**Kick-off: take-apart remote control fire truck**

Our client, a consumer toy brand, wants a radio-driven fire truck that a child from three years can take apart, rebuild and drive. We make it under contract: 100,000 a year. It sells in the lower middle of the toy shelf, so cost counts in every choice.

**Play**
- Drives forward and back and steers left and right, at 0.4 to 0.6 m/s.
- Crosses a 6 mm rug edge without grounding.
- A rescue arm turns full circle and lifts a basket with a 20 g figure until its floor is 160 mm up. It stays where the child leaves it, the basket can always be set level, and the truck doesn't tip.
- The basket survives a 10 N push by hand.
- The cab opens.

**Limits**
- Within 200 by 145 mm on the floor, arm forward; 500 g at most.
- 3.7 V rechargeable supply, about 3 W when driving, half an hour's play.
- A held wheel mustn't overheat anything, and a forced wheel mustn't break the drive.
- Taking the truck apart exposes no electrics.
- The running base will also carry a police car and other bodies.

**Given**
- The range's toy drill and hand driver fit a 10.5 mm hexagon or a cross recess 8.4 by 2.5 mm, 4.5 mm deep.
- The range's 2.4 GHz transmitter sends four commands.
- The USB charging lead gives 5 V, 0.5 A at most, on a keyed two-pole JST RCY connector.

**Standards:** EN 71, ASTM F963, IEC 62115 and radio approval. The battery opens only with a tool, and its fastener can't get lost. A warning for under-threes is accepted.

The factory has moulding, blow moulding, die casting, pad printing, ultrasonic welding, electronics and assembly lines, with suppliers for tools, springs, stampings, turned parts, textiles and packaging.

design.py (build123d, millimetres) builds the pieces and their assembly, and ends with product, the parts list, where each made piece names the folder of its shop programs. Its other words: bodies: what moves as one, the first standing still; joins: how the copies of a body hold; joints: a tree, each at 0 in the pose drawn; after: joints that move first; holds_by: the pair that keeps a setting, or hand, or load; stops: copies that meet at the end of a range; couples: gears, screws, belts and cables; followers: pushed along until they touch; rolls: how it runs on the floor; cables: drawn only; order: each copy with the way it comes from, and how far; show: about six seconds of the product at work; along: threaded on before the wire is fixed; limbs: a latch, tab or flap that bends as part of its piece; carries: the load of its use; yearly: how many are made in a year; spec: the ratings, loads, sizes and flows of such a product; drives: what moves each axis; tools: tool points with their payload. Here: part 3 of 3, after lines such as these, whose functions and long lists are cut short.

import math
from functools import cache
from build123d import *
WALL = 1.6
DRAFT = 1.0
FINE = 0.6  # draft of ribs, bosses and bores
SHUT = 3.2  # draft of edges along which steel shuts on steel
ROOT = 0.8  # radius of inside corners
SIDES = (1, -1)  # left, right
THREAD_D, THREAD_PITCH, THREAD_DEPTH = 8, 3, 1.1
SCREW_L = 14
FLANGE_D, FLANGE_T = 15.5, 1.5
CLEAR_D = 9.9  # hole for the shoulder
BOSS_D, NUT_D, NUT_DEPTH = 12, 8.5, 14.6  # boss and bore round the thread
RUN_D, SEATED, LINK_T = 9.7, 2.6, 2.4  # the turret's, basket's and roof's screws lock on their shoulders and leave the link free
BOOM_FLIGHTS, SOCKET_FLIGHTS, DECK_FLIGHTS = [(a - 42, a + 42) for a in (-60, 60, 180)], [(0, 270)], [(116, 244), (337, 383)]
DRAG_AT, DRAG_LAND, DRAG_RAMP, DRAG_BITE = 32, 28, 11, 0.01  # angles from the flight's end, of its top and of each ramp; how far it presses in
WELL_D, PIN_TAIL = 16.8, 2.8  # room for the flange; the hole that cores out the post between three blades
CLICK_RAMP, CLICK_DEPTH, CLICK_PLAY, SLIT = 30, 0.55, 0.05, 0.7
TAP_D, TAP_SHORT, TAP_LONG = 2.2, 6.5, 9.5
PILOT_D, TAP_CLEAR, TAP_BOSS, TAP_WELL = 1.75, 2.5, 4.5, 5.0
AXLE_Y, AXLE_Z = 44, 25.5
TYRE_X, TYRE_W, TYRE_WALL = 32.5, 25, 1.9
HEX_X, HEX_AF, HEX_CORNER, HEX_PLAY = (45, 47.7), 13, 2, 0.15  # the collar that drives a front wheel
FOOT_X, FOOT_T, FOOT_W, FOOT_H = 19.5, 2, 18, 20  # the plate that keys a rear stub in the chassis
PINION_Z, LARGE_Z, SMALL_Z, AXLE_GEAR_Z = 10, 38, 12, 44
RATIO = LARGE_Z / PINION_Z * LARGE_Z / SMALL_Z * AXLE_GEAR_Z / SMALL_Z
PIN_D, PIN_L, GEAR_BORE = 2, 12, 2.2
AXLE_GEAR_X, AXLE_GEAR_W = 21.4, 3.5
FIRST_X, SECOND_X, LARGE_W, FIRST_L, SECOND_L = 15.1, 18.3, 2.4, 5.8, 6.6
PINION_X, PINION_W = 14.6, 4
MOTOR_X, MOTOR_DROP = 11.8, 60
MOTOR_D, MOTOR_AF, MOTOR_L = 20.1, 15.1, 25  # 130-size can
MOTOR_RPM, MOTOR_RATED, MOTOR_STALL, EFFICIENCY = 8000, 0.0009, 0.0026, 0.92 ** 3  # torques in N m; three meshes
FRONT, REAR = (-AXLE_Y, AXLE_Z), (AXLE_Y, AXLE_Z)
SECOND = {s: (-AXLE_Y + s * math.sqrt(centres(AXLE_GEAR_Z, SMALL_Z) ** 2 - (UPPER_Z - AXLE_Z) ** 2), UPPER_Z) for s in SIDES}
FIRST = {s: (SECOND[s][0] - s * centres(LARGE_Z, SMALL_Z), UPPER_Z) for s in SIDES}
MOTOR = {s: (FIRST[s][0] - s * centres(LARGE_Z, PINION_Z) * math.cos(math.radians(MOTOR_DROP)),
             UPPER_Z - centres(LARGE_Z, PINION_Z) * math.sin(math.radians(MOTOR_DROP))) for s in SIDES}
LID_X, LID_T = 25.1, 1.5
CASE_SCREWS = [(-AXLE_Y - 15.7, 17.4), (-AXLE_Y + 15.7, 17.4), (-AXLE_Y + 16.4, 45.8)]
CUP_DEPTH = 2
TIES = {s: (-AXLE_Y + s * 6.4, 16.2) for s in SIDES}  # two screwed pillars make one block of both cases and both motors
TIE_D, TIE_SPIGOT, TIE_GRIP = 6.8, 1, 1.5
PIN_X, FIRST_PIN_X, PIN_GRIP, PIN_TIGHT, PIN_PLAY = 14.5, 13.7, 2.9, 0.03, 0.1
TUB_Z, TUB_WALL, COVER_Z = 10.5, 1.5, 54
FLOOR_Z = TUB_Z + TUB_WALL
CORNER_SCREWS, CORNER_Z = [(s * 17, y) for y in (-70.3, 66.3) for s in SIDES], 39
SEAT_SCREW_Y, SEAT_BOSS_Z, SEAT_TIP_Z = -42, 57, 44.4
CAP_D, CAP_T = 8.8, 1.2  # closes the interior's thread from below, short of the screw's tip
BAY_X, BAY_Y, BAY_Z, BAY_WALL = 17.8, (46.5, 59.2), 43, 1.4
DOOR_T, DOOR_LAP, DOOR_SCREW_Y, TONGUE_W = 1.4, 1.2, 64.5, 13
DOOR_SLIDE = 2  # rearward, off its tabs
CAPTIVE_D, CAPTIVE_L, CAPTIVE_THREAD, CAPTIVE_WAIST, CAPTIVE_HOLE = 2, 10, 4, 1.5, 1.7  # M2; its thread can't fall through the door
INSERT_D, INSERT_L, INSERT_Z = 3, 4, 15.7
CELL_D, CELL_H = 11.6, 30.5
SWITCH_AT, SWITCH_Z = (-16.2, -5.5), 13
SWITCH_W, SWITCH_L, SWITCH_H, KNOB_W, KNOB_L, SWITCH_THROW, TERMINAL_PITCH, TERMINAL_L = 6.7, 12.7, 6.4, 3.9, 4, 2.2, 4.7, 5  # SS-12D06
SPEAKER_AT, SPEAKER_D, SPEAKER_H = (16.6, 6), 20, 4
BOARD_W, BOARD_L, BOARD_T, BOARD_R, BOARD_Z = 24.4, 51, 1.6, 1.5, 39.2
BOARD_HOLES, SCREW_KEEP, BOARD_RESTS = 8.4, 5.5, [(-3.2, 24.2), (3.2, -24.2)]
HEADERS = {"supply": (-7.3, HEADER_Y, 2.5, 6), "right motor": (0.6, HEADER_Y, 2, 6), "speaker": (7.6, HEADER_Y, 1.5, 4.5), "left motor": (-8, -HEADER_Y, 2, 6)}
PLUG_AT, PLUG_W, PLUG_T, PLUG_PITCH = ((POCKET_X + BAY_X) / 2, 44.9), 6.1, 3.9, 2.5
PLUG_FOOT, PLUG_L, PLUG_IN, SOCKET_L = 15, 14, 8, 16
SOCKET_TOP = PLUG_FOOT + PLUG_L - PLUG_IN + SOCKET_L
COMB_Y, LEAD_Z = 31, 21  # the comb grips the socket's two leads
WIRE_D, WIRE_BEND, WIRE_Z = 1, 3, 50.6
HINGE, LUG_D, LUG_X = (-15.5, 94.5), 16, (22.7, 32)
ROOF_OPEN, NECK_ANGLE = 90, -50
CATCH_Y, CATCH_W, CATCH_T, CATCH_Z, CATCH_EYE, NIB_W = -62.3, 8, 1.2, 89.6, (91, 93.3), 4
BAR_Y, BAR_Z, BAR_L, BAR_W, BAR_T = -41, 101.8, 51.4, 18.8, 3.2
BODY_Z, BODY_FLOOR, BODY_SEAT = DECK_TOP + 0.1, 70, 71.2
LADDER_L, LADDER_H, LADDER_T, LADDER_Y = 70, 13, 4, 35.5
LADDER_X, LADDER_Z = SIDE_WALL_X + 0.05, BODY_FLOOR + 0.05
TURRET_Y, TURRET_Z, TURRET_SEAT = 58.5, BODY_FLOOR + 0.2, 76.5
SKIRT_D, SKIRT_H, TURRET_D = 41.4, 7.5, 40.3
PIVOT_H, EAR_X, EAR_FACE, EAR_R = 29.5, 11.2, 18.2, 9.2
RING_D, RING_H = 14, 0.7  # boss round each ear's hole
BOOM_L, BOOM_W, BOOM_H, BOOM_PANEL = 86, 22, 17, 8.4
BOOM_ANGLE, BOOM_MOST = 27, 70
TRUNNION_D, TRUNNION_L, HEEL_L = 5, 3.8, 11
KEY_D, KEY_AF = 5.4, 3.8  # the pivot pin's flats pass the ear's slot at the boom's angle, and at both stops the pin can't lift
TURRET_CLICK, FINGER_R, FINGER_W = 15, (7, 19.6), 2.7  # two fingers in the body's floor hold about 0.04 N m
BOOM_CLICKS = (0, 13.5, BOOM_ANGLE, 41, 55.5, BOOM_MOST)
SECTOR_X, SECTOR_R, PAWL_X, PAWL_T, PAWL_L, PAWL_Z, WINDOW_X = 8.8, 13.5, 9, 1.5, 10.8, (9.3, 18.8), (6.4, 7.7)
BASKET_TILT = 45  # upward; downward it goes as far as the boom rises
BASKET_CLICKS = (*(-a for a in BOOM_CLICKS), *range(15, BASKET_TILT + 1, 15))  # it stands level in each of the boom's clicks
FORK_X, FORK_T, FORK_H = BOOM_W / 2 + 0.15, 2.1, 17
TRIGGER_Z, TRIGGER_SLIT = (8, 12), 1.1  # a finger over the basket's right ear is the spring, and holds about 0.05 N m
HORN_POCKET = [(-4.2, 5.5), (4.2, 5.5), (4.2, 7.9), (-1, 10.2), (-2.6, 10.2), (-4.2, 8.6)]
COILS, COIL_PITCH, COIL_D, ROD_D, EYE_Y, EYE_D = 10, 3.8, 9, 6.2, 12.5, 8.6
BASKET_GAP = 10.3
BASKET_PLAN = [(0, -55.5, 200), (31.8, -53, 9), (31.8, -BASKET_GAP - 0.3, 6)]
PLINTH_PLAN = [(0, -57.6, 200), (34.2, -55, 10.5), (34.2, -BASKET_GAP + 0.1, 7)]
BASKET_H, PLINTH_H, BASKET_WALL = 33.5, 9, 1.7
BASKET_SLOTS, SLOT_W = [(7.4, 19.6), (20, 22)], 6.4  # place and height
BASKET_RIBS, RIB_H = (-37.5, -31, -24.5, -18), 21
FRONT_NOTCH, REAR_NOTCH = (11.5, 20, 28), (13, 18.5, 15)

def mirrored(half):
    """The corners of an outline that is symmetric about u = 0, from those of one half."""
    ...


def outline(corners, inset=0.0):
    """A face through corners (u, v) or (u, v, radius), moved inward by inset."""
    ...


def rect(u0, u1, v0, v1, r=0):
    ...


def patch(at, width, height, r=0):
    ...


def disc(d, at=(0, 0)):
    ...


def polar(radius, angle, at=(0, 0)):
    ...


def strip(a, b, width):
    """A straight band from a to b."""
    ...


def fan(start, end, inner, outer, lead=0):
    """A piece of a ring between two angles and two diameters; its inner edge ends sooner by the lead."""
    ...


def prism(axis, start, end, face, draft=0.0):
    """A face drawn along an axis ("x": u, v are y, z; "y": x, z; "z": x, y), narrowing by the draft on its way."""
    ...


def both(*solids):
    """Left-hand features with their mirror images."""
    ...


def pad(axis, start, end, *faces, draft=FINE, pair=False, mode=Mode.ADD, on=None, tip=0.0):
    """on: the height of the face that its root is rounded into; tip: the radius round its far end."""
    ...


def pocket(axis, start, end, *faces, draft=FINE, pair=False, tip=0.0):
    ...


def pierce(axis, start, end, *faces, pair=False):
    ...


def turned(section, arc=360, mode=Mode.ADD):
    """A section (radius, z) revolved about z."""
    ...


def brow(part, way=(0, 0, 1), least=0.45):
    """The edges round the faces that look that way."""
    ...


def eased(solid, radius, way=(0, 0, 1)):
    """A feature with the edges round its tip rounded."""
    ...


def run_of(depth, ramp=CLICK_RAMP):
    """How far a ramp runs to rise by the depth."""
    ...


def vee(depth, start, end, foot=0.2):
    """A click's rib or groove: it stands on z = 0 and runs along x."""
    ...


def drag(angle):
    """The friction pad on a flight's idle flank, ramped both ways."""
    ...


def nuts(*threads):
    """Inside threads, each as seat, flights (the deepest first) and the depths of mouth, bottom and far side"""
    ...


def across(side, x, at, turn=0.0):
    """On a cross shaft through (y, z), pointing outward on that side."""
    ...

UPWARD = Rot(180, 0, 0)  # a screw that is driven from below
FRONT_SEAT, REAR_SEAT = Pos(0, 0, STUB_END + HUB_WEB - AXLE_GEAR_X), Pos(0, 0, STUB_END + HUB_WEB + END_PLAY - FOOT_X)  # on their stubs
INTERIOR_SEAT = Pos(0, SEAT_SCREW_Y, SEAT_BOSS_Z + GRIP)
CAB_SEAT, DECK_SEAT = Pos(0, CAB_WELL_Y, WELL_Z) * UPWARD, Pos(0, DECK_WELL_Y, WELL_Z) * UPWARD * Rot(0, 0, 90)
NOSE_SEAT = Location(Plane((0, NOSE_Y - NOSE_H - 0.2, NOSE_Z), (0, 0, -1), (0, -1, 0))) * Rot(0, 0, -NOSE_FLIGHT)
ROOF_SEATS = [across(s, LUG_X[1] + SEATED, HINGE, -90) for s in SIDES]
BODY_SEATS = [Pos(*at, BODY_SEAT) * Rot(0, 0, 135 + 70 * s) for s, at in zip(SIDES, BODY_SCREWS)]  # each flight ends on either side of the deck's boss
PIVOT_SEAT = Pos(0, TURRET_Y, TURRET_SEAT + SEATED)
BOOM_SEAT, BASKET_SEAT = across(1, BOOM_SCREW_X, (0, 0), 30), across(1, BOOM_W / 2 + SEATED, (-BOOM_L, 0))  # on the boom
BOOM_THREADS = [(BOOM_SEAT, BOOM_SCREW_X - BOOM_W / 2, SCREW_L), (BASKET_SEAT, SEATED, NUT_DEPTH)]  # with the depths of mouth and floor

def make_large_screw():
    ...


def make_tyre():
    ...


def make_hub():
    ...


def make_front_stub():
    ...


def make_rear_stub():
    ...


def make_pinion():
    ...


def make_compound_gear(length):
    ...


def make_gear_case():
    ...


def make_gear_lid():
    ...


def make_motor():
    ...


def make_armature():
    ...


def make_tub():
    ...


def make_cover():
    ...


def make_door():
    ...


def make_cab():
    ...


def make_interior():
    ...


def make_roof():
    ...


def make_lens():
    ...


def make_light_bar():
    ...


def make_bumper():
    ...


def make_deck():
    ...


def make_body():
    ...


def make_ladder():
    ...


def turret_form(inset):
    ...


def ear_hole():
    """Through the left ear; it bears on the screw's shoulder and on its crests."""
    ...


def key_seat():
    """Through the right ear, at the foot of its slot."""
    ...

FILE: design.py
def ear_faces():
    return both(prism("x", EAR_FACE - RING_H, 50, disc(FLANGE_D + 1, (0, PIVOT_H))))


def pawl_windows():
    """The boom's sectors dip through the floor and through the wall of the screw's well."""
    floor = PIVOT_H - BOOM_H / 2
    return both(prism("z", floor, PAWL_Z[1], rect(WINDOW_X[0], EAR_X - 0.15, -PAWL_L, PAWL_L), FINE)
                + prism("z", floor, PIVOT_H - SECTOR_R - 0.3, rect(WINDOW_X[0] + 0.05, EAR_X - 0.2, -8.6, 8.6), SHUT))


def pawl_rooms():
    """From below, the core reaches the pawls through these."""
    return both(prism("z", PAWL_Z[1], 0, rect(WINDOW_X[1], EAR_X + 1, -8.8, 8.8), -SHUT))


@cache
def make_turret():
    pivot, top, crest = (0, PIVOT_H), PIVOT_H + EAR_R, SECTOR_X - CLICK_DEPTH
    with BuildPart() as turret:
        add(turret_form(0))
        turned([(0, 0), (SKIRT_D / 2, 0), (SKIRT_D / 2 - 0.12, SKIRT_H, 0.5), (0, SKIRT_H)])
        # Pilaster up the skirt and each ear, the ring that the screw bears on, and the fork's lead-in
        pad("z", SKIRT_H - 1, PIVOT_H - 3, rect(17.5, TURRET_D / 2, -3.5, 3.5), draft=1.2, pair=True)
        pad("z", 0, SKIRT_H + 0.2, rect(17.5, SKIRT_D / 2 + 0.4, -3.8, 3.8), draft=1.2, pair=True)
        add(ear_faces(), mode=Mode.SUBTRACT)
        pad("x", EAR_FACE - RING_H - 0.1, EAR_FACE, disc(RING_D, pivot), draft=10, pair=True)
        pierce("y", -20, 20, outline(mirrored([(EAR_X, top - 1.2), (EAR_X + 1.2, top + 0.6)])))
        keep = prism("x", -30, 30, outline([(-9, PIVOT_H - 9.2, 8.6), (9, PIVOT_H - 9.2, 8.6), (10, 45), (-10, 45)]))
        add(turret_form(WALL) - keep, mode=Mode.SUBTRACT)
        pierce("z", 0, 20, disc(RUN_D))
        add([ear_hole(), key_seat()], mode=Mode.SUBTRACT)
        pocket("x", -EAR_FACE - 0.1, -EAR_X - TRUNNION_L - 1.6, disc(CLEAR_D + 0.2, pivot), draft=3)
        slot = outline(mirrored([(KEY_AF / 2 + 0.15, PIVOT_H), (KEY_AF / 2 + 0.3, top - 1.5), (KEY_AF / 2 + 1.5, top + 0.5)]))
        add(prism("x", -30, 0, slot) & prism("y", -9, 9, outline([(-5, 20), (-EAR_X - TRUNNION_L, 20), (-EAR_X - TRUNNION_L - 0.3, 43), (-5, 43)])), mode=Mode.SUBTRACT)
        # Each pawl stands out from a cross of ribs; the grooves are for the body's fingers
        root = rect(WINDOW_X[0], 25, PAWL_L - 0.3, PAWL_L + 1.4) + rect(PAWL_X - 0.11, PAWL_X + PAWL_T + 0.11, PAWL_L, 25)
        add((Part() + both(prism("z", PIVOT_H, PAWL_Z[0], root.face(), FINE))) & turret_form(WALL / 2))
        add([*pawl_windows(), *pawl_rooms()], mode=Mode.SUBTRACT)
        foot = 0.08 + run_of(PAWL_X - crest)
        pawl = [(PAWL_X, PAWL_L), (PAWL_X, foot), (crest, 0.08), (crest, -0.08), (PAWL_X, -foot), (PAWL_X + PAWL_T, -foot), (PAWL_X + PAWL_T, PAWL_L)]
        pad("z", PAWL_Z[1], PAWL_Z[0], outline(pawl), pair=True)
        groove = vee(CLICK_DEPTH + CLICK_PLAY, FINGER_R[1] - 2, FINGER_R[1] + 0.3)
        add([Rot(0, 0, a) * groove for a in range(0, 360, TURRET_CLICK)], mode=Mode.SUBTRACT)
    return turret.part

def boom_side():
    """The boom from the side: a heel stops it against the turret, two horns stop the basket."""
    half, heel, tip, nose = BOOM_H / 2, BOOM_MOST - 90, (-BOOM_L, 0), BASKET_GAP - 0.25
    up, down = 180 - BASKET_TILT, 180 + BOOM_MOST  # where the basket's back lies at its stops
    horns = [polar(6, up - 90, polar(BASKET_GAP + 0.33, up, tip)), polar(6, down + 90, polar(BASKET_GAP - 0.03, down, tip))]
    upper, lower = ([(y + 10, s * half, 12), (y + 2.5, z), (y, z)] for s, (y, z) in zip(SIDES, horns))
    relief = (*polar(2.5, up - 90, polar(nose, up, tip)), 5)  # clears the basket's plinth
    return [(half * math.tan(math.radians(BOOM_MOST / 2)), -half, half + 0.5), polar(HEEL_L, heel + 90, polar(half, heel)), (6.5, half, 5), *upper, relief,
            (*polar(nose / math.cos(math.radians(down - up) / 2), (up + down) / 2, tip), BASKET_GAP), *reversed(lower)]


def boom_bay(start, end, top):
    return eased(prism("z", -30, top, rect(1.25 - BOOM_PANEL, BOOM_PANEL - 1.25, start, end, 1.3), FINE), ROOT)


def boom_channel():
    """The hollow in the boom's underside, which leaves a saddle round each thread and a web where it rests on the turret."""
    saddles = [prism("x", -20, 20, outline([(y - 5.6, -5.7, 5.4), (y + 5.6, -5.7, 5.4), (y + 5.9, 12), (y - 5.9, 12)])) for y in (0, -BOOM_L)]
    nose = prism("x", -20, 20, outline([(-BOOM_L - 10, 0.5), (-BOOM_L, 12), (-BOOM_L - 10, 12)]))
    return Part() + [boom_bay(*run, BOOM_H / 2 - WALL) for run in ((-BOOM_L - 8.1, -PAWL_L - 1.5), (-PAWL_L - 0.2, 8.4))] + between_sectors() - saddles - nose


def between_sectors():
    return boom_bay(-PAWL_L, SECTOR_R + 2, 0)


@cache
def make_boom():
    half, tip = BOOM_W / 2, (-BOOM_L, 0)
    start, eyes = EYE_Y + EYE_D / 2 + 1, [(-EYE_Y, 0), (EYE_Y - BOOM_L, 0)]
    coil = ((ROD_D / 2, 0), (COIL_D / 2, 0.16, 1), (COIL_D / 2, 0.84, 1))
    coils = [(r, start + (k + f) * COIL_PITCH, *edge) for k in range(COILS) for r, f, *edge in coil]
    with BuildPart() as boom:
        pad("x", 0, half, outline(boom_side()), pair=True)
        chamfer([e for s in SIDES for e in brow(boom.part, (s, 0, 0), 0.9)], 0.3)
        pocket("x", half, BOOM_PANEL, rect(6.5 - BOOM_L, -6.5, WALL - BOOM_H / 2, BOOM_H / 2 - WALL, 1), draft=5, pair=True)
        # Imitation spring strut
        strut = turned([(0, start - 2), (ROD_D / 2, start - 2), *coils, (ROD_D / 2, start + COILS * COIL_PITCH),
                        (ROD_D / 2, BOOM_L - start + 2), (0, BOOM_L - start + 2)], mode=Mode.PRIVATE)
        add(both(Pos(half - 0.3 - COIL_D / 2, 0, 0) * Rot(90, 0, 0) * Rot(0, 0, 180) * strut))
        pad("x", BOOM_PANEL - 0.5, half - 0.2, *(disc(EYE_D, at) for at in eyes), draft=3, pair=True)
        pocket("x", half, BOOM_PANEL, *(disc(EYE_D - 3.2, at) for at in eyes), draft=5, pair=True)
        # Sectors with a groove for each click
        plate = prism("x", WINDOW_X[0], SECTOR_X, fan(-98, BOOM_MOST - 82, BOSS_D + 1, 2 * SECTOR_R))
        plate = plate.chamfer(0.5, None, [plate.faces().sort_by(Axis.X)[-1].edges().sort_by(SortBy.LENGTH)[-1]])
        grooves = [across(-1, -SECTOR_X, (0, 0), a - 90) * vee(CLICK_DEPTH + CLICK_PLAY, PIVOT_H - PAWL_Z[1] - 0.5, SECTOR_R + 1, 0.02) for a in BOOM_CLICKS]
        add(both(plate - grooves - between_sectors()))
        # Cored out from below and in the upper horn
        add(boom_channel(), mode=Mode.SUBTRACT)
        pocket("x", half, -BOOM_PANEL, outline([(y - BOOM_L, z, 0.7) for y, z in HORN_POCKET]))
        # Both pins, the grooves round the basket's, and the threads
        flats = strip(polar(KEY_D, BOOM_ANGLE - 90), polar(KEY_D, BOOM_ANGLE + 90), KEY_AF)
        add([eased(prism("x", 0.5 - half, 0.3 - half - TRUNNION_L, pin, DRAFT), 0.4, (-1, 0, 0)) for pin in ((disc(KEY_D) & flats).face(), disc(TRUNNION_D, tip))])
        add([across(1, -half, tip, 90 - a) * vee(CLICK_DEPTH + CLICK_PLAY, TRIGGER_Z[0] - 0.4, 14, 0.02) for a in BASKET_CLICKS], mode=Mode.SUBTRACT)
        for seat, mouth, floor in BOOM_THREADS:
            far = seat.position.X + half
            nuts((seat, BOOM_FLIGHTS, mouth, floor, far))
            add(seat * prism("z", -floor, 1 - far, disc(PIN_TAIL), FINE), mode=Mode.SUBTRACT)
        add([BOOM_SEAT * drag(first + DRAG_AT) for first, _ in BOOM_FLIGHTS[1:]])  # the pivot screw has only its tip to lock on, so each flight grips it
        add(BOOM_SEAT * prism("z", -SCREW_L, -SCREW_L - 0.35, disc(PIN_TAIL + 1), 30), mode=Mode.SUBTRACT)  # clears the gate's scar on that tip
    return boom.part


def notch(shape):
    low, high, z = shape
    return outline(mirrored([(low, z, 4), (high, BASKET_H + 0.1, 4), (high + 6, BASKET_H + 0.1), (high + 6, 40)]))


def basket_slots():
    low = WALL / 2 + 0.3
    return both(*(prism("y", -80, -45, outline([(x - SLOT_W / 2, low), (x + SLOT_W / 2, low), (x + SLOT_W / 2, top, 3.1), (x - SLOT_W / 2, top, 3.1)])) for x, top in BASKET_SLOTS))


def fork_slot():
    """The right ear drops over the boom's pin."""
    half = TRUNNION_D / 2 + 0.1
    return prism("x", 1 - FORK_X, -FORK_X - 5, outline(mirrored([(half + 2.2, -12), (half + 0.15, 2 - FORK_H / 2), (half, half, 2.5)])))


@cache
def make_basket():
    plan, floor, ear = mirrored(BASKET_PLAN), WALL / 2, FORK_H / 2
    with BuildPart() as basket:
        pad("z", 0, -PLINTH_H, outline(mirrored(PLINTH_PLAN)), draft=DRAFT)
        pad("z", 0, floor, outline(mirrored(PLINTH_PLAN)), draft=25)
        pad("z", -floor / 2, BASKET_H, outline(plan))
        add([eased(prism("z", floor / 2, RIB_H, disc(3.4, (s * (BASKET_PLAN[1][0] - 0.3), y)), FINE), 1.3) for y in BASKET_RIBS for s in SIDES])
        # Fork round the boom's tip, with its lead-in, and the finger that clicks on the boom's side, apart from the ear that bears the pin
        plate = rect(FORK_X, FORK_X + FORK_T, -BASKET_GAP - 1.3, 10)
        blank = prism("z", 0, TRIGGER_Z[1], plate, FINE) + prism("z", 0, -10, plate, FINE)
        blank -= prism("y", -BASKET_GAP, 12, outline(mirrored([(FORK_X, 1.4 - ear), (FORK_X + 1, -ear - 0.4)])))
        left = blank & prism("x", 0, 20, outline([(-30, -ear), (ear - 0.1, -ear, ear - 0.2), (ear - 0.1, ear, ear - 0.2), (-30, ear)]))
        right, finger = left & prism("x", 0, 20, rect(-30, 30, -ear, TRIGGER_Z[0] - TRIGGER_SLIT)), blank & prism("x", 0, 20, rect(-30, 1.6, *TRIGGER_Z))
        add([left, right.mirror(Plane.YZ), finger.mirror(Plane.YZ)])
        pad("x", FORK_X + 1, BOOM_W / 2 + LINK_T, disc(FLANGE_D), draft=0)
        lead_in = prism("y", -3, 3, outline([(-FORK_X - 0.5, TRIGGER_Z[0]), (0.3 - FORK_X, TRIGGER_Z[0]), (1.3 - FORK_X, TRIGGER_Z[0] + 1.2), (1.3 - FORK_X, 20), (-FORK_X - 0.5, 20)]))
        add(across(1, -BOOM_W / 2, (0, 0), 90) * vee(CLICK_DEPTH, *TRIGGER_Z, 0.3) & lead_in)
        pocket("z", BASKET_H, floor, outline(plan, BASKET_WALL), tip=ROOT)
        pocket("z", -PLINTH_H, -floor, outline(mirrored(PLINTH_PLAN), WALL + 0.2), draft=DRAFT, tip=ROOT)
        add([*basket_slots(), fork_slot(), prism("y", -60, -45, notch(FRONT_NOTCH)), prism("y", -18, 1 - BASKET_GAP, notch(REAR_NOTCH)),
             prism("x", FORK_X - 1, FORK_X + 5, disc(RUN_D)), prism("x", BOOM_W / 2 + LINK_T, BOOM_W / 2 + LINK_T - 0.4, disc(RUN_D + 0.7), 45)], mode=Mode.SUBTRACT)
    return basket.part


# Board and bought parts

@cache
def make_board():
    with BuildPart() as board:
        pad("z", 0, BOARD_T, patch((0, 0), BOARD_W, BOARD_L, BOARD_R), draft=0)
        pierce("z", 0, BOARD_T, disc(TAP_CLEAR, (BOARD_HOLES, 0)), pair=True)
    return board.part


@cache
def make_tapping_screw(length):
    with BuildPart() as screw:
        turned([(0, -length), (0.2, -length), (TAP_D / 2, 1.76 - length), (TAP_D / 2, 0), (2.1, 0), (2.1, 1.06), (1.4, 1.83), (0, 1.83)])
        pierce("z", 2, 0.85, patch((0, 0), 2.2, 0.5), patch((0, 0), 0.5, 2.2))
    return screw.part


@cache
def make_captive_screw():
    thread, waist, start = CAPTIVE_D / 2, CAPTIVE_WAIST / 2, CAPTIVE_THREAD - CAPTIVE_L
    with BuildPart() as screw:
        turned([(0, -CAPTIVE_L), (waist, -CAPTIVE_L), (thread, 0.25 - CAPTIVE_L), (thread, start), (waist, start), (waist, 0), (2, 0), (2, 0.7), (1.2, 1.6), (0, 1.6)])
        pierce("z", 2, 0.7, patch((0, 0), 2, 0.5), patch((0, 0), 0.5, 2))
    return screw.part


@cache
def make_insert():
    with BuildPart() as insert:
        pad("z", 0, -INSERT_L, disc(INSERT_D) - disc(CAPTIVE_D), draft=0)
    return insert.part


@cache
def make_thread_cap():
    with BuildPart() as cap:
        pad("z", 0, CAP_T, disc(CAP_D), draft=0)
    return cap.part


@cache
def make_pin():
    with BuildPart() as pin:
        pad("z", 0, PIN_L, disc(PIN_D), draft=0)
        chamfer(pin.edges().filter_by(GeomType.CIRCLE), 0.2)
    return pin.part


@cache
def make_battery():
    with BuildPart() as pack:
        pad("z", 0, CELL_H, *(disc(CELL_D, (k * (CELL_D - 0.3), 0)) for k in (-1, 0, 1)), patch((0, 0), 2 * CELL_D, CELL_D - 3), draft=0)
    return pack.part


@cache
def make_socket():
    with BuildPart() as socket:
        pad("z", 0, SOCKET_L, patch((0, 0), PLUG_W, PLUG_T), draft=0)
        pierce("z", 0, PLUG_IN, patch((0, 0), PLUG_W - 1, PLUG_T - 1.2), patch((PLUG_PITCH / 2, -PLUG_T / 2), 1.4, 2))
    return socket.part


@cache
def make_plug():
    with BuildPart() as plug:
        pad("z", 0, PLUG_IN, patch((0, 0), PLUG_W - 0.96, PLUG_T - 1.16), patch((PLUG_PITCH / 2, 0.6 - PLUG_T / 2), 1.2, 1), draft=0)
        pad("z", 0, PLUG_IN - PLUG_L, patch((0, 0), PLUG_W, PLUG_T), draft=0)
    return plug.part


@cache
def make_switch():
    with BuildPart() as switch:
        pad("z", 0, SWITCH_H, patch((0, 0), SWITCH_W, SWITCH_L), draft=0)
        pad("z", SWITCH_H, SWITCH_H + TERMINAL_L, *(patch((0, k * TERMINAL_PITCH), 1.3, 0.8) for k in (-1, 0, 1)), draft=0)
        pierce("z", 0, 0.4, patch((0, 0), KNOB_W + 0.1, KNOB_W + 0.1 + SWITCH_THROW))
        pierce("z", 0.4, 3.4, patch((0, 0), 5.2, 7 + SWITCH_THROW))
    return switch.part


@cache
def make_slider():
    with BuildPart() as slider:
        pad("z", 0.45, 3.35, patch((0, 0), 5.1, 7), draft=0)
        pad("z", 0.45, -KNOB_L, patch((0, 0), KNOB_W, KNOB_W), draft=0)
    return slider.part


@cache
def make_speaker():
    with BuildPart() as speaker:
        turned([(0, 0.8), (SPEAKER_D / 2 - 1.5, 0.8), (SPEAKER_D / 2 - 1.5, 0), (SPEAKER_D / 2, 0), (SPEAKER_D / 2, 2.4), (5, 2.8), (5, SPEAKER_H), (0, SPEAKER_H)])
        pad("z", 2.4, 3.2, *(patch((x, -7), 1.4, 2.4) for x in (-3, -1)), draft=0)  # solder pads
    return speaker.part


# Places

def meshed(mate, mate_teeth, mate_turn, at, count):
    """The angle at which a gear at a place meets its mate tooth in gap."""
    line = math.degrees(math.atan2(at[1] - mate[1], at[0] - mate[0]))
    return line + 180 + ((line - mate_turn) * mate_teeth / 360 - 0.5) * 360 / count


SECOND_TURN = {s: meshed(FRONT, AXLE_GEAR_Z, 0, SECOND[s], SMALL_Z) for s in SIDES}
FIRST_TURN = {s: meshed(SECOND[s], LARGE_Z, SECOND_TURN[s], FIRST[s], SMALL_Z) for s in SIDES}
PINION_TURN = {s: meshed(FIRST[s], LARGE_Z, FIRST_TURN[s], MOTOR[s], PINION_Z) for s in SIDES}
WHEELS = [(s, at) for s in SIDES for at in (FRONT, REAR)]
GEARBOX_AT = [Pos(0, -AXLE_Y, 0) * Rot(0, 0, 90 - 90 * s) * Pos(0, AXLE_Y, 0) for s in SIDES]

TURRET_AT = Pos(0, TURRET_Y, TURRET_Z)
BOOM_AT = TURRET_AT * Pos(0, 0, PIVOT_H) * Rot(-BOOM_ANGLE, 0, 0)
BASKET_AT = BOOM_AT * Pos(0, -BOOM_L, 0)
BAR_AT = Pos(0, BAR_Y, BAR_Z)
SOCKET_AT = Pos(*PLUG_AT, SOCKET_TOP - SOCKET_L)
WHEEL_SEATS = [across(s, AXLE_GEAR_X, at) * FRONT_SEAT if at == FRONT else across(s, FOOT_X, at) * REAR_SEAT for s, at in WHEELS]
SEATS = [*WHEEL_SEATS, INTERIOR_SEAT, CAB_SEAT, NOSE_SEAT, ROOF_SEATS[0], DECK_SEAT, *BODY_SEATS,
         PIVOT_SEAT, BOOM_AT * BOOM_SEAT, BOOM_AT * BASKET_SEAT, ROOF_SEATS[1]]


def wire(colour, *corners):
    """A lead inside the chassis, bent round each corner."""
    spots = [Vector(c) for c in corners]
    ways = [(b - a).normalized() for a, b in zip(spots, spots[1:])]
    through = [(spots[0], ways[0])]
    for spot, come, go in zip(spots[1:], ways, ways[1:]):
        reach = WIRE_BEND * math.tan(math.radians(come.get_angle(go)) / 2)
        through += [(spot - come * reach, come), (spot + go * reach, go)]
    through.append((spots[-1], ways[-1]))
    return {"d": WIRE_D, "finish": f"{colour} plastic", "through": [["chassis", list(at), list(way)] for at, way in through]}


def to_header(name, pole):
    """The last two corners of a lead that drops into a socket on the board."""
    x, y, pitch, height = HEADERS[name]
    return [(x + pole * pitch / 2, y - AXLE_Y, z) for z in (WIRE_Z, BOARD_Z + BOARD_T + height)]


def motor_lead(side, pole):
    name, (y, z) = "left motor" if side > 0 else "right motor", MOTOR[side]
    x, tag, riser = side * (MOTOR_X - MOTOR_L + 3), y - side * (MOTOR_AF / 2 + 1.5), y - side * (15.9 - 0.6 * pole)
    over = to_header(name, pole)
    # The right motor's leads rise past the cab's screw well before they lean over
    rise = [(over[0][0], riser, WIRE_Z)] if side > 0 else [(x, riser, BOARD_Z + 3 + pole), (over[0][0], over[0][1] + 2 * WIRE_BEND + 0.1, WIRE_Z)]
    return wire("red" if pole > 0 else "blue", (x, tag, z + 3.5 * pole), (x, riser, z + 3.5 * pole), *rise, *over)


def speaker_lead(pole):
    x, y = SPEAKER_AT[0] - 2 + pole, SPEAKER_AT[1] - 7
    return wire("yellow", (x, y, FLOOR_Z + 3.2), (x, y, 20), (11.4 + 0.6 * pole, 3, 27), (11.4 + 0.6 * pole, 3, WIRE_Z), *to_header("speaker", pole))


def battery_lead(pole):
    """From the top of the pack down the front of the pocket, and up into the plug."""
    x, beside, (y, front) = PLUG_AT[0] - pole * PLUG_PITCH / 2, PLUG_AT[0] - pole * 2.6, (PLUG_AT[1], PLUG_AT[1] - 2 * WIRE_BEND)
    top, low = TUB_Z + CELL_H - 1.5, PLUG_FOOT - WIRE_BEND - 0.1
    cell = sum(BAY_Y) / 2 - math.sqrt((CELL_D / 2) ** 2 - (beside - CELL_D + 0.3) ** 2)
    return wire("red" if pole > 0 else "black", (beside, cell + 0.3, top), (beside, front, top), (beside, front, low), (x, y, low), (x, y, PLUG_FOOT))


def from_bay(pole, side):
    """The first corners of a lead from the battery socket: down the pocket as its slack, through the comb, and across to the right side."""
    x, y, front = PLUG_AT[0] - pole * PLUG_PITCH / 2, PLUG_AT[1], PLUG_AT[1] - 2 * WIRE_BEND - 0.02
    return (x, y, SOCKET_TOP), (x, y, BAY_Z), (x, front, BAY_Z), (x, front, LEAD_Z), (x, 19.2 + 0.7 * pole, LEAD_Z), (side, 19.2 + 0.7 * pole, LEAD_Z)


def copies(name, *numbers):
    return [f"{name}-{n}" for n in numbers]


def put(names, way, travel):
    return {"put": names if isinstance(names, list) else [names], "from": list(way), "travel": travel}


def screw_in(k):
    """The step that drives a large screw home."""
    seat = Plane(SEATS[k - 1])
    return {**put(f"Large screw-{k}", seat.z_dir, 50), "lead": THREAD_PITCH, "at": list(seat.origin)}


def moulded(folder, material, finish):
    return {"folder": folder, "material": material, "finish": finish}


def click(name, piece, place, corners, root, axis, most, grooved):
    """The limb that carries a click, between two corners of its piece, and how it rides on the other piece."""
    hinge = Axis(root, axis).located(place)
    box = [[end(pair) for pair in zip(*corners)] for end in (min, max)]
    return ({"name": name, "of": piece, "box": box, "at": list(hinge.position), "axis": list(hinge.direction), "range": [0, most]},
            {"joint": name, "between": [name, grooved], "toward": -1})


def drive_train(side):
    """Bodies, joints, couples and assembly steps of one side: the geared front wheel, and the rear wheel that rolls free on its fixed stub."""
    n, name = (1, "left") if side > 0 else (2, "right")
    out, case, lid = (side, 0, 0), f"Gear case-{n}", f"Gear lid-{n}"
    wheel = lambda k: [f"Hub-{k}", f"Tyre-{k}"]
    shafts = {f"{name} front wheel": (FRONT, LID_X, [f"Front axle stub-{n}", *wheel(2 * n - 1), f"Large screw-{2 * n - 1}"]),
              f"{name} rear wheel": (REAR, HEX_X[1], wheel(2 * n)),
              f"{name} second gear": (SECOND[side], SECOND_X, copies("Output gear", n)),
              f"{name} first gear": (FIRST[side], FIRST_X, copies("Compound gear", n)),
              f"{name} rotor": (MOTOR[side], MOTOR_X, [f"Pinion-{n}", f"Armature-{n}"])}
    meshes = [("second gear", "front wheel", AXLE_GEAR_Z, SMALL_Z), ("first gear", "second gear", LARGE_Z, SMALL_Z), ("rotor", "first gear", LARGE_Z, PINION_Z)]
    gear = lambda body: shafts[f"{name} {body}"][2][0]
    pins, motor = copies("Gear pin", 2 * n - 1, 2 * n), [f"Motor-{n}", f"Armature-{n}"]
    return {
        "bodies": {body: held for body, (_, _, held) in shafts.items()},
        "joints": [{"name": body, "type": "hinge", "on": "chassis", "moves": body, "at": [side * (x + 1.5), *at], "axis": [1, 0, 0]} for body, (at, x, _) in shafts.items()],
        "couples": [{"follows": f"{name} {a}", "drive": f"{name} {b}", "ratio": -p / q, "between": [gear(a), gear(b)]} for a, b, p, q in meshes],
        "joins": [[f"Pinion-{n}", f"Armature-{n}", "press"], *([pin, case, "press"] for pin in pins), [pins[0], lid, "press"]],
        "drives": [{"joint": f"{name} front wheel", "by": motor, "rated": round(MOTOR_RATED * RATIO * EFFICIENCY, 3),
                    "peak": round(MOTOR_STALL * RATIO * EFFICIENCY, 3), "speed": round(6 * MOTOR_RPM / RATIO)}],
        "parts": [{"group": f"{name} motor", "steps": [{"put": motor}, put(f"Pinion-{n}", out, 15)]},
                  {"group": f"{name} case", "steps": [{"put": [case]}, put(pins, out, 20)]}],
        "gears": [*(put(gear(body), out, 20) for body in ("first gear", "second gear", "front wheel")), put(lid, out, 45),
                  put(copies("Short screw", 3 * n - 2, 3 * n - 1, 3 * n), out, 15)]}


if __name__ == "__main__":
    screw, short = make_large_screw(), make_tapping_screw(TAP_SHORT)
    assembly = Compound(children=[
        Pos() * make_tub(),  # Chassis tub-1
        Pos() * make_cover(),  # Chassis cover-1
        Pos(0, SEAT_SCREW_Y, SEAT_TIP_Z) * make_thread_cap(),  # Thread cap-1
        Pos() * make_door(),  # Battery door-1
        *[place * make_gear_case() for place in GEARBOX_AT],  # Gear case
        *[place * make_gear_lid() for place in GEARBOX_AT],  # Gear lid
        *[across(s, MOTOR_X, MOTOR[s], 90 - 90 * s) * make_motor() for s in SIDES],  # Motor
        *[across(s, MOTOR_X, MOTOR[s]) * make_armature() for s in SIDES],  # Armature
        *[across(s, PINION_X, MOTOR[s], PINION_TURN[s]) * make_pinion() for s in SIDES],  # Pinion
        *[across(s, FIRST_X, FIRST[s], FIRST_TURN[s]) * make_compound_gear(FIRST_L) for s in SIDES],  # Compound gear
        *[across(s, SECOND_X, SECOND[s], SECOND_TURN[s]) * make_compound_gear(SECOND_L) for s in SIDES],  # Output gear
        *[across(s, x, at) * make_pin() for s in SIDES for x, at in ((FIRST_PIN_X, FIRST[s]), (PIN_X, SECOND[s]))],  # Gear pin
        *[across(s, AXLE_GEAR_X, FRONT) * make_front_stub() for s in SIDES],  # Front axle stub
        *[across(s, FOOT_X, REAR) * make_rear_stub() for s in SIDES],  # Rear axle stub
        *[across(s, TYRE_X, at) * make_hub() for s, at in WHEELS],  # Hub
        *[across(s, TYRE_X, at) * make_tyre() for s, at in WHEELS],  # Tyre
        Pos(0, -AXLE_Y, BOARD_Z) * make_board(),  # Receiver board-1
        Pos(0, sum(BAY_Y) / 2, TUB_Z) * make_battery(),  # Battery-1
        SOCKET_AT * make_socket(),  # Battery socket-1
        SOCKET_AT * make_plug(),  # Battery plug-1
        Pos(*SWITCH_AT, SWITCH_Z) * make_switch(),  # Switch-1
        Pos(*SWITCH_AT, SWITCH_Z) * Pos(0, SWITCH_THROW / 2, 0) * make_slider(),  # Switch slider-1
        Pos(*SPEAKER_AT, FLOOR_Z) * make_speaker(),  # Speaker-1
        Pos() * make_interior(),  # Cab interior-1
        Pos() * make_cab(),  # Cab-1
        Pos() * make_bumper(),  # Bumper-1
        Pos() * make_roof(),  # Roof-1
        BAR_AT * make_light_bar(),  # Light bar-1
        BAR_AT * make_lens(),  # Red lens-1
        BAR_AT * Rot(0, 0, 180) * make_lens(),  # Blue lens-1
        Pos() * make_deck(),  # Deck-1
        Pos() * make_body(),  # Rear body-1
        *[Pos(s * LADDER_X, LADDER_Y, LADDER_Z + LADDER_H / 2) * Rot(0, 90 - 90 * s, 0) * make_ladder() for s in SIDES],  # Ladder
        TURRET_AT * make_turret(),  # Turret-1
        BOOM_AT * make_boom(),  # Boom-1
        BASKET_AT * make_basket(),  # Basket-1
        *[seat * screw for seat in SEATS],  # Large screw
        *[place * across(1, LID_X + LID_T - CUP_DEPTH, at) * short for place in GEARBOX_AT for at in CASE_SCREWS],  # Short screw
        *[Pos(s * BOARD_HOLES, -AXLE_Y, BOARD_Z + BOARD_T) * short for s in SIDES],  # Short screw
        BAR_AT * Pos(0, 0, -WALL) * UPWARD * short,  # Short screw-9
        *[place * across(1, TIE_SPIGOT + TIE_GRIP, TIES[-1]) * short for place in GEARBOX_AT],  # Short screw
        Pos(0, DOOR_SCREW_Y, INSERT_Z + INSERT_L) * make_insert(),  # Door insert-1
        Pos(0, DOOR_SCREW_Y, TUB_Z - DOOR_T) * UPWARD * make_captive_screw(),  # Door screw-1
        *[Pos(*at, CORNER_Z - 2.5) * UPWARD * make_tapping_screw(TAP_LONG) for at in CORNER_SCREWS],  # Long screw
    ])

LEFT, RIGHT = drive_train(1), drive_train(-1)
UP, DOWN, AHEAD, BEHIND = (0, 0, 1), (0, 0, -1), (0, -1, 0), (0, 1, 0)
BLACK, RED, WHITE, GREY = "#1b1b1d plastic", "#e5170f plastic", "#f2f2f0 plastic", "#8c8d8f plastic"
NATURAL = "#e9e5d6 plastic"
BASKET_MIDDLE = list((BASKET_AT * Pos(0, -32, WALL / 2)).position)
# The switch's middle and rear terminals, which the slider joins when it stands at the rear, as drawn
COMMON = (*SWITCH_AT, SWITCH_Z + SWITCH_H + TERMINAL_L)
LIVE = (SWITCH_AT[0], SWITCH_AT[1] + TERMINAL_PITCH + 0.4, COMMON[2] - 1.5)
MOTOR_NAME = f"brushed DC motor, 130 size, 3.7 V 1.4 W, {MOTOR_RPM} rpm at {1000 * MOTOR_RATED:g} mN m, {1000 * MOTOR_STALL:g} mN m and 1 A at stall"
SWITCH_NAME = "slide switch SS-12D06, 250 V 3 A"
CLICKS = [
    *(click(f"{name} finger", "Rear body-1", Pos(), [(s * FINGER_R[0], TURRET_Y - 1.6, BODY_FLOOR - 2), (s * (FINGER_R[1] + 0.2), TURRET_Y + 1.6, BODY_FLOOR + 1)],
            (s * FINGER_R[0], TURRET_Y, BODY_FLOOR - WALL / 2), (0, s, 0), 4, "Turret-1") for s, name in zip(SIDES, ("left", "right"))),
    *(click(f"{name} pawl", "Turret-1", TURRET_AT, [(s * 8, -2, PAWL_Z[0] - 0.2), (s * (PAWL_X + PAWL_T + 0.2), PAWL_L - 0.4, PAWL_Z[1] + 0.2)],
            (s * (PAWL_X + PAWL_T / 2), PAWL_L - 0.4, sum(PAWL_Z) / 2), (0, 0, s), 4, "Boom-1") for s, name in zip(SIDES, ("left", "right"))),
    click("basket finger", "Basket-1", BASKET_AT, [(-15, -BASKET_GAP, TRIGGER_Z[0] - 0.3), (-10, 3, TRIGGER_Z[1] + 0.3)],
          (-FORK_X - FORK_T / 2, -BASKET_GAP, sum(TRIGGER_Z) / 2), UP, 4, "Boom-1"),
    click("roof catch", "Roof-1", Pos(), [(-CATCH_W, CATCH_Y - 0.5, CATCH_Z - 0.3), (CATCH_W, CATCH_Y + CATCH_T + 0.5, 101.3)],
          (0, CATCH_Y + CATCH_T / 2, 101.3), (1, 0, 0), 4, "Cab-1"),
]

product = {
    "name": "Take-apart remote control fire truck",
    "yearly": 100000,
    "pieces": {
        "Chassis tub": moulded("chassis_tub", "ABS", BLACK),
        "Chassis cover": moulded("chassis_cover", "ABS", BLACK),
        "Battery door": moulded("battery_door", "ABS", BLACK),
        "Gear case": moulded("gear_case", "PA6", NATURAL),
        "Gear lid": moulded("gear_lid", "PA6", BLACK),
        "Pinion": moulded("pinion", "acetal (POM)", NATURAL),
        "Compound gear": moulded("compound_gear", "PA6", NATURAL),
        "Output gear": moulded("output_gear", "acetal (POM)", NATURAL),
        "Front axle stub": moulded("front_axle_stub", "acetal (POM)", BLACK),
        "Rear axle stub": moulded("rear_axle_stub", "acetal (POM)", BLACK),
        "Hub": moulded("hub", "ABS", RED),
        "Tyre": moulded("tyre", "PP", BLACK),
        "Cab interior": moulded("cab_interior", "ABS", BLACK),
        "Cab": moulded("cab", "ABS", RED),
        "Bumper": moulded("bumper", "ABS", WHITE),
        "Roof": moulded("roof", "ABS", WHITE),
        "Light bar": moulded("light_bar", "ABS", WHITE),
        "Red lens": moulded("lens", "PC", "#b8444a clear plastic"),
        "Blue lens": moulded("lens", "PC", "#2a9db0 clear plastic"),
        "Deck": moulded("deck", "ABS", WHITE),
        "Rear body": moulded("rear_body", "ABS", RED),
        "Ladder": moulded("ladder", "PP", WHITE),
        "Turret": moulded("turret", "ABS", RED),
        "Boom": moulded("boom", "ABS", WHITE),
        "Basket": moulded("basket", "ABS", GREY),
        "Large screw": moulded("large_screw", "ABS", GREY),
        "Receiver board": {"folder": "receiver_board", "material": "FR4", "finish": "green"},
        "Motor": {"bought": MOTOR_NAME, "material": "steel", "finish": "zinc steel", "grams": 11},
        "Armature": {"bought": MOTOR_NAME, "material": "steel", "finish": "steel", "grams": 6},
        "Battery": {"bought": "lithium-ion battery pack 3.7 V 500 mAh, 5 A, two leads, with a protection board that reads its own thermistor",
                    "finish": "blue plastic", "grams": 18},
        "Battery socket": {"bought": "JST RCY wire-to-wire socket, 2 poles, 3 A", "material": "PA6", "finish": "#b3201a plastic", "grams": 0.5},
        "Battery plug": {"bought": "JST RCY plug, 2 poles, 3 A", "material": "PA6", "finish": "#b3201a plastic", "grams": 0.4},
        "Switch": {"bought": SWITCH_NAME, "material": "steel", "finish": "zinc steel", "grams": 1.3},
        "Switch slider": {"bought": SWITCH_NAME, "material": "acetal (POM)", "finish": BLACK, "grams": 0.2},
        "Speaker": {"bought": "speaker 20 mm, 16 ohm 0.5 W", "material": "steel", "finish": "zinc steel", "grams": 2.5},
        "Gear pin": {"bought": f"ISO2338 {PIN_D}x{PIN_L}"},
        "Short screw": {"bought": f"TAPPING {TAP_D}x{TAP_SHORT}"},
        "Long screw": {"bought": f"TAPPING {TAP_D}x{TAP_LONG}"},
        "Door insert": {"bought": f"INSERT M{CAPTIVE_D}x{INSERT_L}"},
        "Thread cap": {"bought": f"ABS disc {CAP_D} mm, punched from {CAP_T} mm sheet", "material": "ABS", "finish": BLACK, "grams": 0.08},
        "Door screw": {"bought": f"captive pan head screw M{CAPTIVE_D} x {CAPTIVE_L}, waisted, {CAPTIVE_THREAD} mm of thread", "material": "steel",
                       "finish": "zinc steel", "grams": 0.3,
                       "threads": [{"male": True, "d": CAPTIVE_D, "pitch": 0.4, "from": [0, 0, CAPTIVE_THREAD - CAPTIVE_L], "to": [0, 0, -CAPTIVE_L]}]},
    },
    "bodies": {
        "chassis": ["Chassis tub-1"], **LEFT["bodies"], **RIGHT["bodies"],
        "slider": ["Switch slider-1"],
        "roof": ["Roof-1", "Light bar-1", "Red lens-1", "Blue lens-1", "Short screw-9"],
        "turret": ["Turret-1"],
        "boom": ["Boom-1", "Large screw-13", "Large screw-14"],
        "basket": ["Basket-1"],
    },
    "joins": [
        *LEFT["joins"], *RIGHT["joins"], ["Speaker-1", "Chassis tub-1", "glue"],
        *([f"Hub-{k}", f"Tyre-{k}", "snap"] for k in range(1, 5)),
        *([f"Ladder-{k}", "Rear body-1", "snap"] for k in (1, 2)),  # a detent, ramped both ways so that a child can pull it out
        ["Door insert-1", "Chassis tub-1", "press"],
        ["Thread cap-1", "Chassis cover-1", "glue"],
        ["Battery plug-1", "Battery socket-1", "press"],  # the connector's own friction lock
    ],

    "joints": [
        *LEFT["joints"], *RIGHT["joints"],
        {"name": "power", "type": "slide", "on": "chassis", "moves": "slider", "at": [*SWITCH_AT, SWITCH_Z + 2], "axis": [0, 1, 0], "range": [-SWITCH_THROW, 0]},
        {"name": "turret", "type": "hinge", "on": "chassis", "moves": "turret", "at": [0, TURRET_Y, TURRET_SEAT + 1.5], "axis": [0, 0, 1],
         "holds_by": ["left finger", "Turret-1"]},
        # Nothing locks boom, basket or roof: the turret is swung aside, or the boom raised, only so that the basket clears the cab
        {"name": "boom", "type": "hinge", "on": "turret", "moves": "boom", "at": list(BOOM_AT.position), "axis": [-1, 0, 0],
         "range": [-BOOM_ANGLE, BOOM_MOST - BOOM_ANGLE], "after": {"turret": 90}, "holds_by": ["left pawl", "Boom-1"]},
        {"name": "basket", "type": "hinge", "on": "boom", "moves": "basket", "at": list(BASKET_AT.position), "axis": [-1, 0, 0],
         "range": [-BOOM_MOST, BASKET_TILT], "after": {"boom": BOOM_MOST - BOOM_ANGLE}, "holds_by": ["basket finger", "Boom-1"]},
        {"name": "roof", "type": "hinge", "on": "chassis", "moves": "roof", "at": [0, *HINGE], "axis": [-1, 0, 0], "range": [0, ROOF_OPEN],
         "after": {"turret": 90}, "holds_by": ["roof catch", "Cab-1"]},  # it clicks shut, or stands open past centre
    ],
    "limbs": [limb for limb, _ in CLICKS],
    "followers": [riding for _, riding in CLICKS],
    "stops": [*({"joint": "power", "at": at, "between": ["Switch slider-1", "Switch-1"]} for at in (-SWITCH_THROW, 0)),
              *({"joint": "boom", "at": at - BOOM_ANGLE, "between": ["Boom-1", "Turret-1"]} for at in (0, BOOM_MOST)),
              *({"joint": "basket", "at": at, "between": ["Basket-1", "Boom-1"]} for at in (-BOOM_MOST, BASKET_TILT)),
              *({"joint": "roof", "at": at, "between": ["Roof-1", "Cab-1"]} for at in (0, ROOF_OPEN))],
    "couples": [*LEFT["couples"], *RIGHT["couples"]],
    "drives": [*LEFT["drives"], *RIGHT["drives"]],
    "rolls": {"along": [0, -1, 0], "wheels": [["left front wheel", "Tyre-1"], ["left rear wheel", "Tyre-2"], ["right front wheel", "Tyre-3"], ["right rear wheel", "Tyre-4"]]},
    "tools": [{"on": "Basket-1", "at": BASKET_MIDDLE, "payload_kg": 0.02}],
    "carries": [{"on": ["Basket-1"], "newtons": 0.2}],
    # VBAT, 3.7 V from the pack through its plug, the switch and J1, each good for 3 A: 0.8 A running, 2.6 A with a full pack, both motors stalled and sound on.
    # +3V0, 30 mA from the board's regulator: controller and 2.4 GHz receiver.
    # Left and right motor: 1 A at stall, each from a bridge of four 4 A MOSFETs, through J2 and J3. Speaker: Q9, through J4.
    # F1 and F2, a PTC fuse for each motor, hold 0.4 A and trip at 0.8 A, so a held wheel is cut off. The controller coasts 0.3 s before it reverses.
    # The switch cuts everything; the controller stops both motors when the signal ends. The pack is to be charged outside, on the kit's USB lead, and only through a charge controller.
    "cables": [
        battery_lead(1), battery_lead(-1),
        wire("red", *from_bay(1, LIVE[0]), (LIVE[0], 4, LIVE[2]), LIVE),
        wire("red", COMMON, (*COMMON[:2], 31), (-12, -10, 40), (-10.5, -15, WIRE_Z), *to_header("supply", -1)),
        wire("black", *from_bay(-1, -9.2), (-9.2, 6, LEAD_Z), (-9.2, 6, WIRE_Z), (-9.2, -8, WIRE_Z), *to_header("supply", 1)),
        *(motor_lead(s, pole) for s in SIDES for pole in SIDES), speaker_lead(1), speaker_lead(-1),
    ],
    "order": [
        {"put": ["Chassis tub-1"]}, put("Door insert-1", UP, 40), put("Speaker-1", UP, 40),
        put(["Switch-1", "Switch slider-1"], UP, 40), put("Battery socket-1", UP, 40),  # both on the finished supply harness
        *LEFT["parts"], *RIGHT["parts"],
        {"group": "motor block", "steps": [
            {"put": ["@left case"]}, *(put(part, (-1, 0, 0), 40) for part in ("@left motor", "@right motor", "@right case")),
            put("Short screw-10", (1, 0, 0), 35), put("Short screw-11", (-1, 0, 0), 35), *LEFT["gears"], *RIGHT["gears"]]},
        put("@motor block", UP, 50), put(copies("Rear axle stub", 1, 2), UP, 35),
        put("Receiver board-1", UP, 20), put(copies("Short screw", 7, 8), UP, 20),
        {"group": "cover", "steps": [{"put": ["Chassis cover-1"]}, put("Thread cap-1", DOWN, 20)]},
        put("@cover", UP, 35), put(copies("Long screw", 1, 2, 3, 4), DOWN, 45),
        put("Battery plug-1", DOWN, 25), put("Battery-1", DOWN, 40),  # the socket is drawn out to be plugged, and goes back with the pack
        {"put": ["Battery door-1"], "path": [[0, DOOR_SLIDE, 0], [0, 0, -15]]}, put("Door screw-1", DOWN, 15),  # its first fitting cuts it through the door
        *(step for k, (s, _) in enumerate(WHEELS, 1) for step in (
            {"group": f"wheel {k}", "steps": [{"put": [f"Tyre-{k}"]}, put(f"Hub-{k}", (s, 0, 0), 25)]},
            put(f"@wheel {k}", (s, 0, 0), 30), screw_in(k))),
        put("Cab interior-1", UP, 20), screw_in(5), put("Cab-1", UP, 70), screw_in(6),
        put("Bumper-1", AHEAD, 20), screw_in(7),
        {"group": "lamps", "steps": [{"put": ["Light bar-1"]}, put(["Red lens-1", "Blue lens-1"], DOWN, 15)]},
        {"group": "roof", "steps": [{"put": ["Roof-1"]}, put("@lamps", UP, 15), put("Short screw-9", DOWN, 20)]},
        put("@roof", UP, 25), screw_in(8), screw_in(15),
        put("Deck-1", UP, 70), screw_in(9),
        put("Rear body-1", UP, 50), screw_in(10), screw_in(11), put(copies("Ladder", 1, 2), BEHIND, 80),
        put("Turret-1", UP, 25), screw_in(12),
        put("Boom-1", UP, 25), screw_in(13),
        put("Basket-1", (0, *polar(1, 90 - BOOM_ANGLE)), 25), screw_in(14),
    ],
    "show": [{"move": {"roll": 240}, "seconds": 1.6}, {"move": {"boom": BOOM_MOST - BOOM_ANGLE, "basket": -BOOM_MOST}, "seconds": 1.2},
             {"move": {"turret": 105}, "seconds": 1.2}, {"move": {"boom": BOOM_CLICKS[1] - BOOM_ANGLE, "basket": -BOOM_CLICKS[1], "roof": ROOF_OPEN}, "seconds": 1.2},
             {"move": {"boom": 0, "basket": 0, "roof": 0}, "seconds": 0.8}, {"move": {"turret": 0, "roll": 0}, "seconds": 1.4}],
    "spec": {"grams": 430, "volts": 3.7, "watts": 3, "run_hours": 0.5},
}
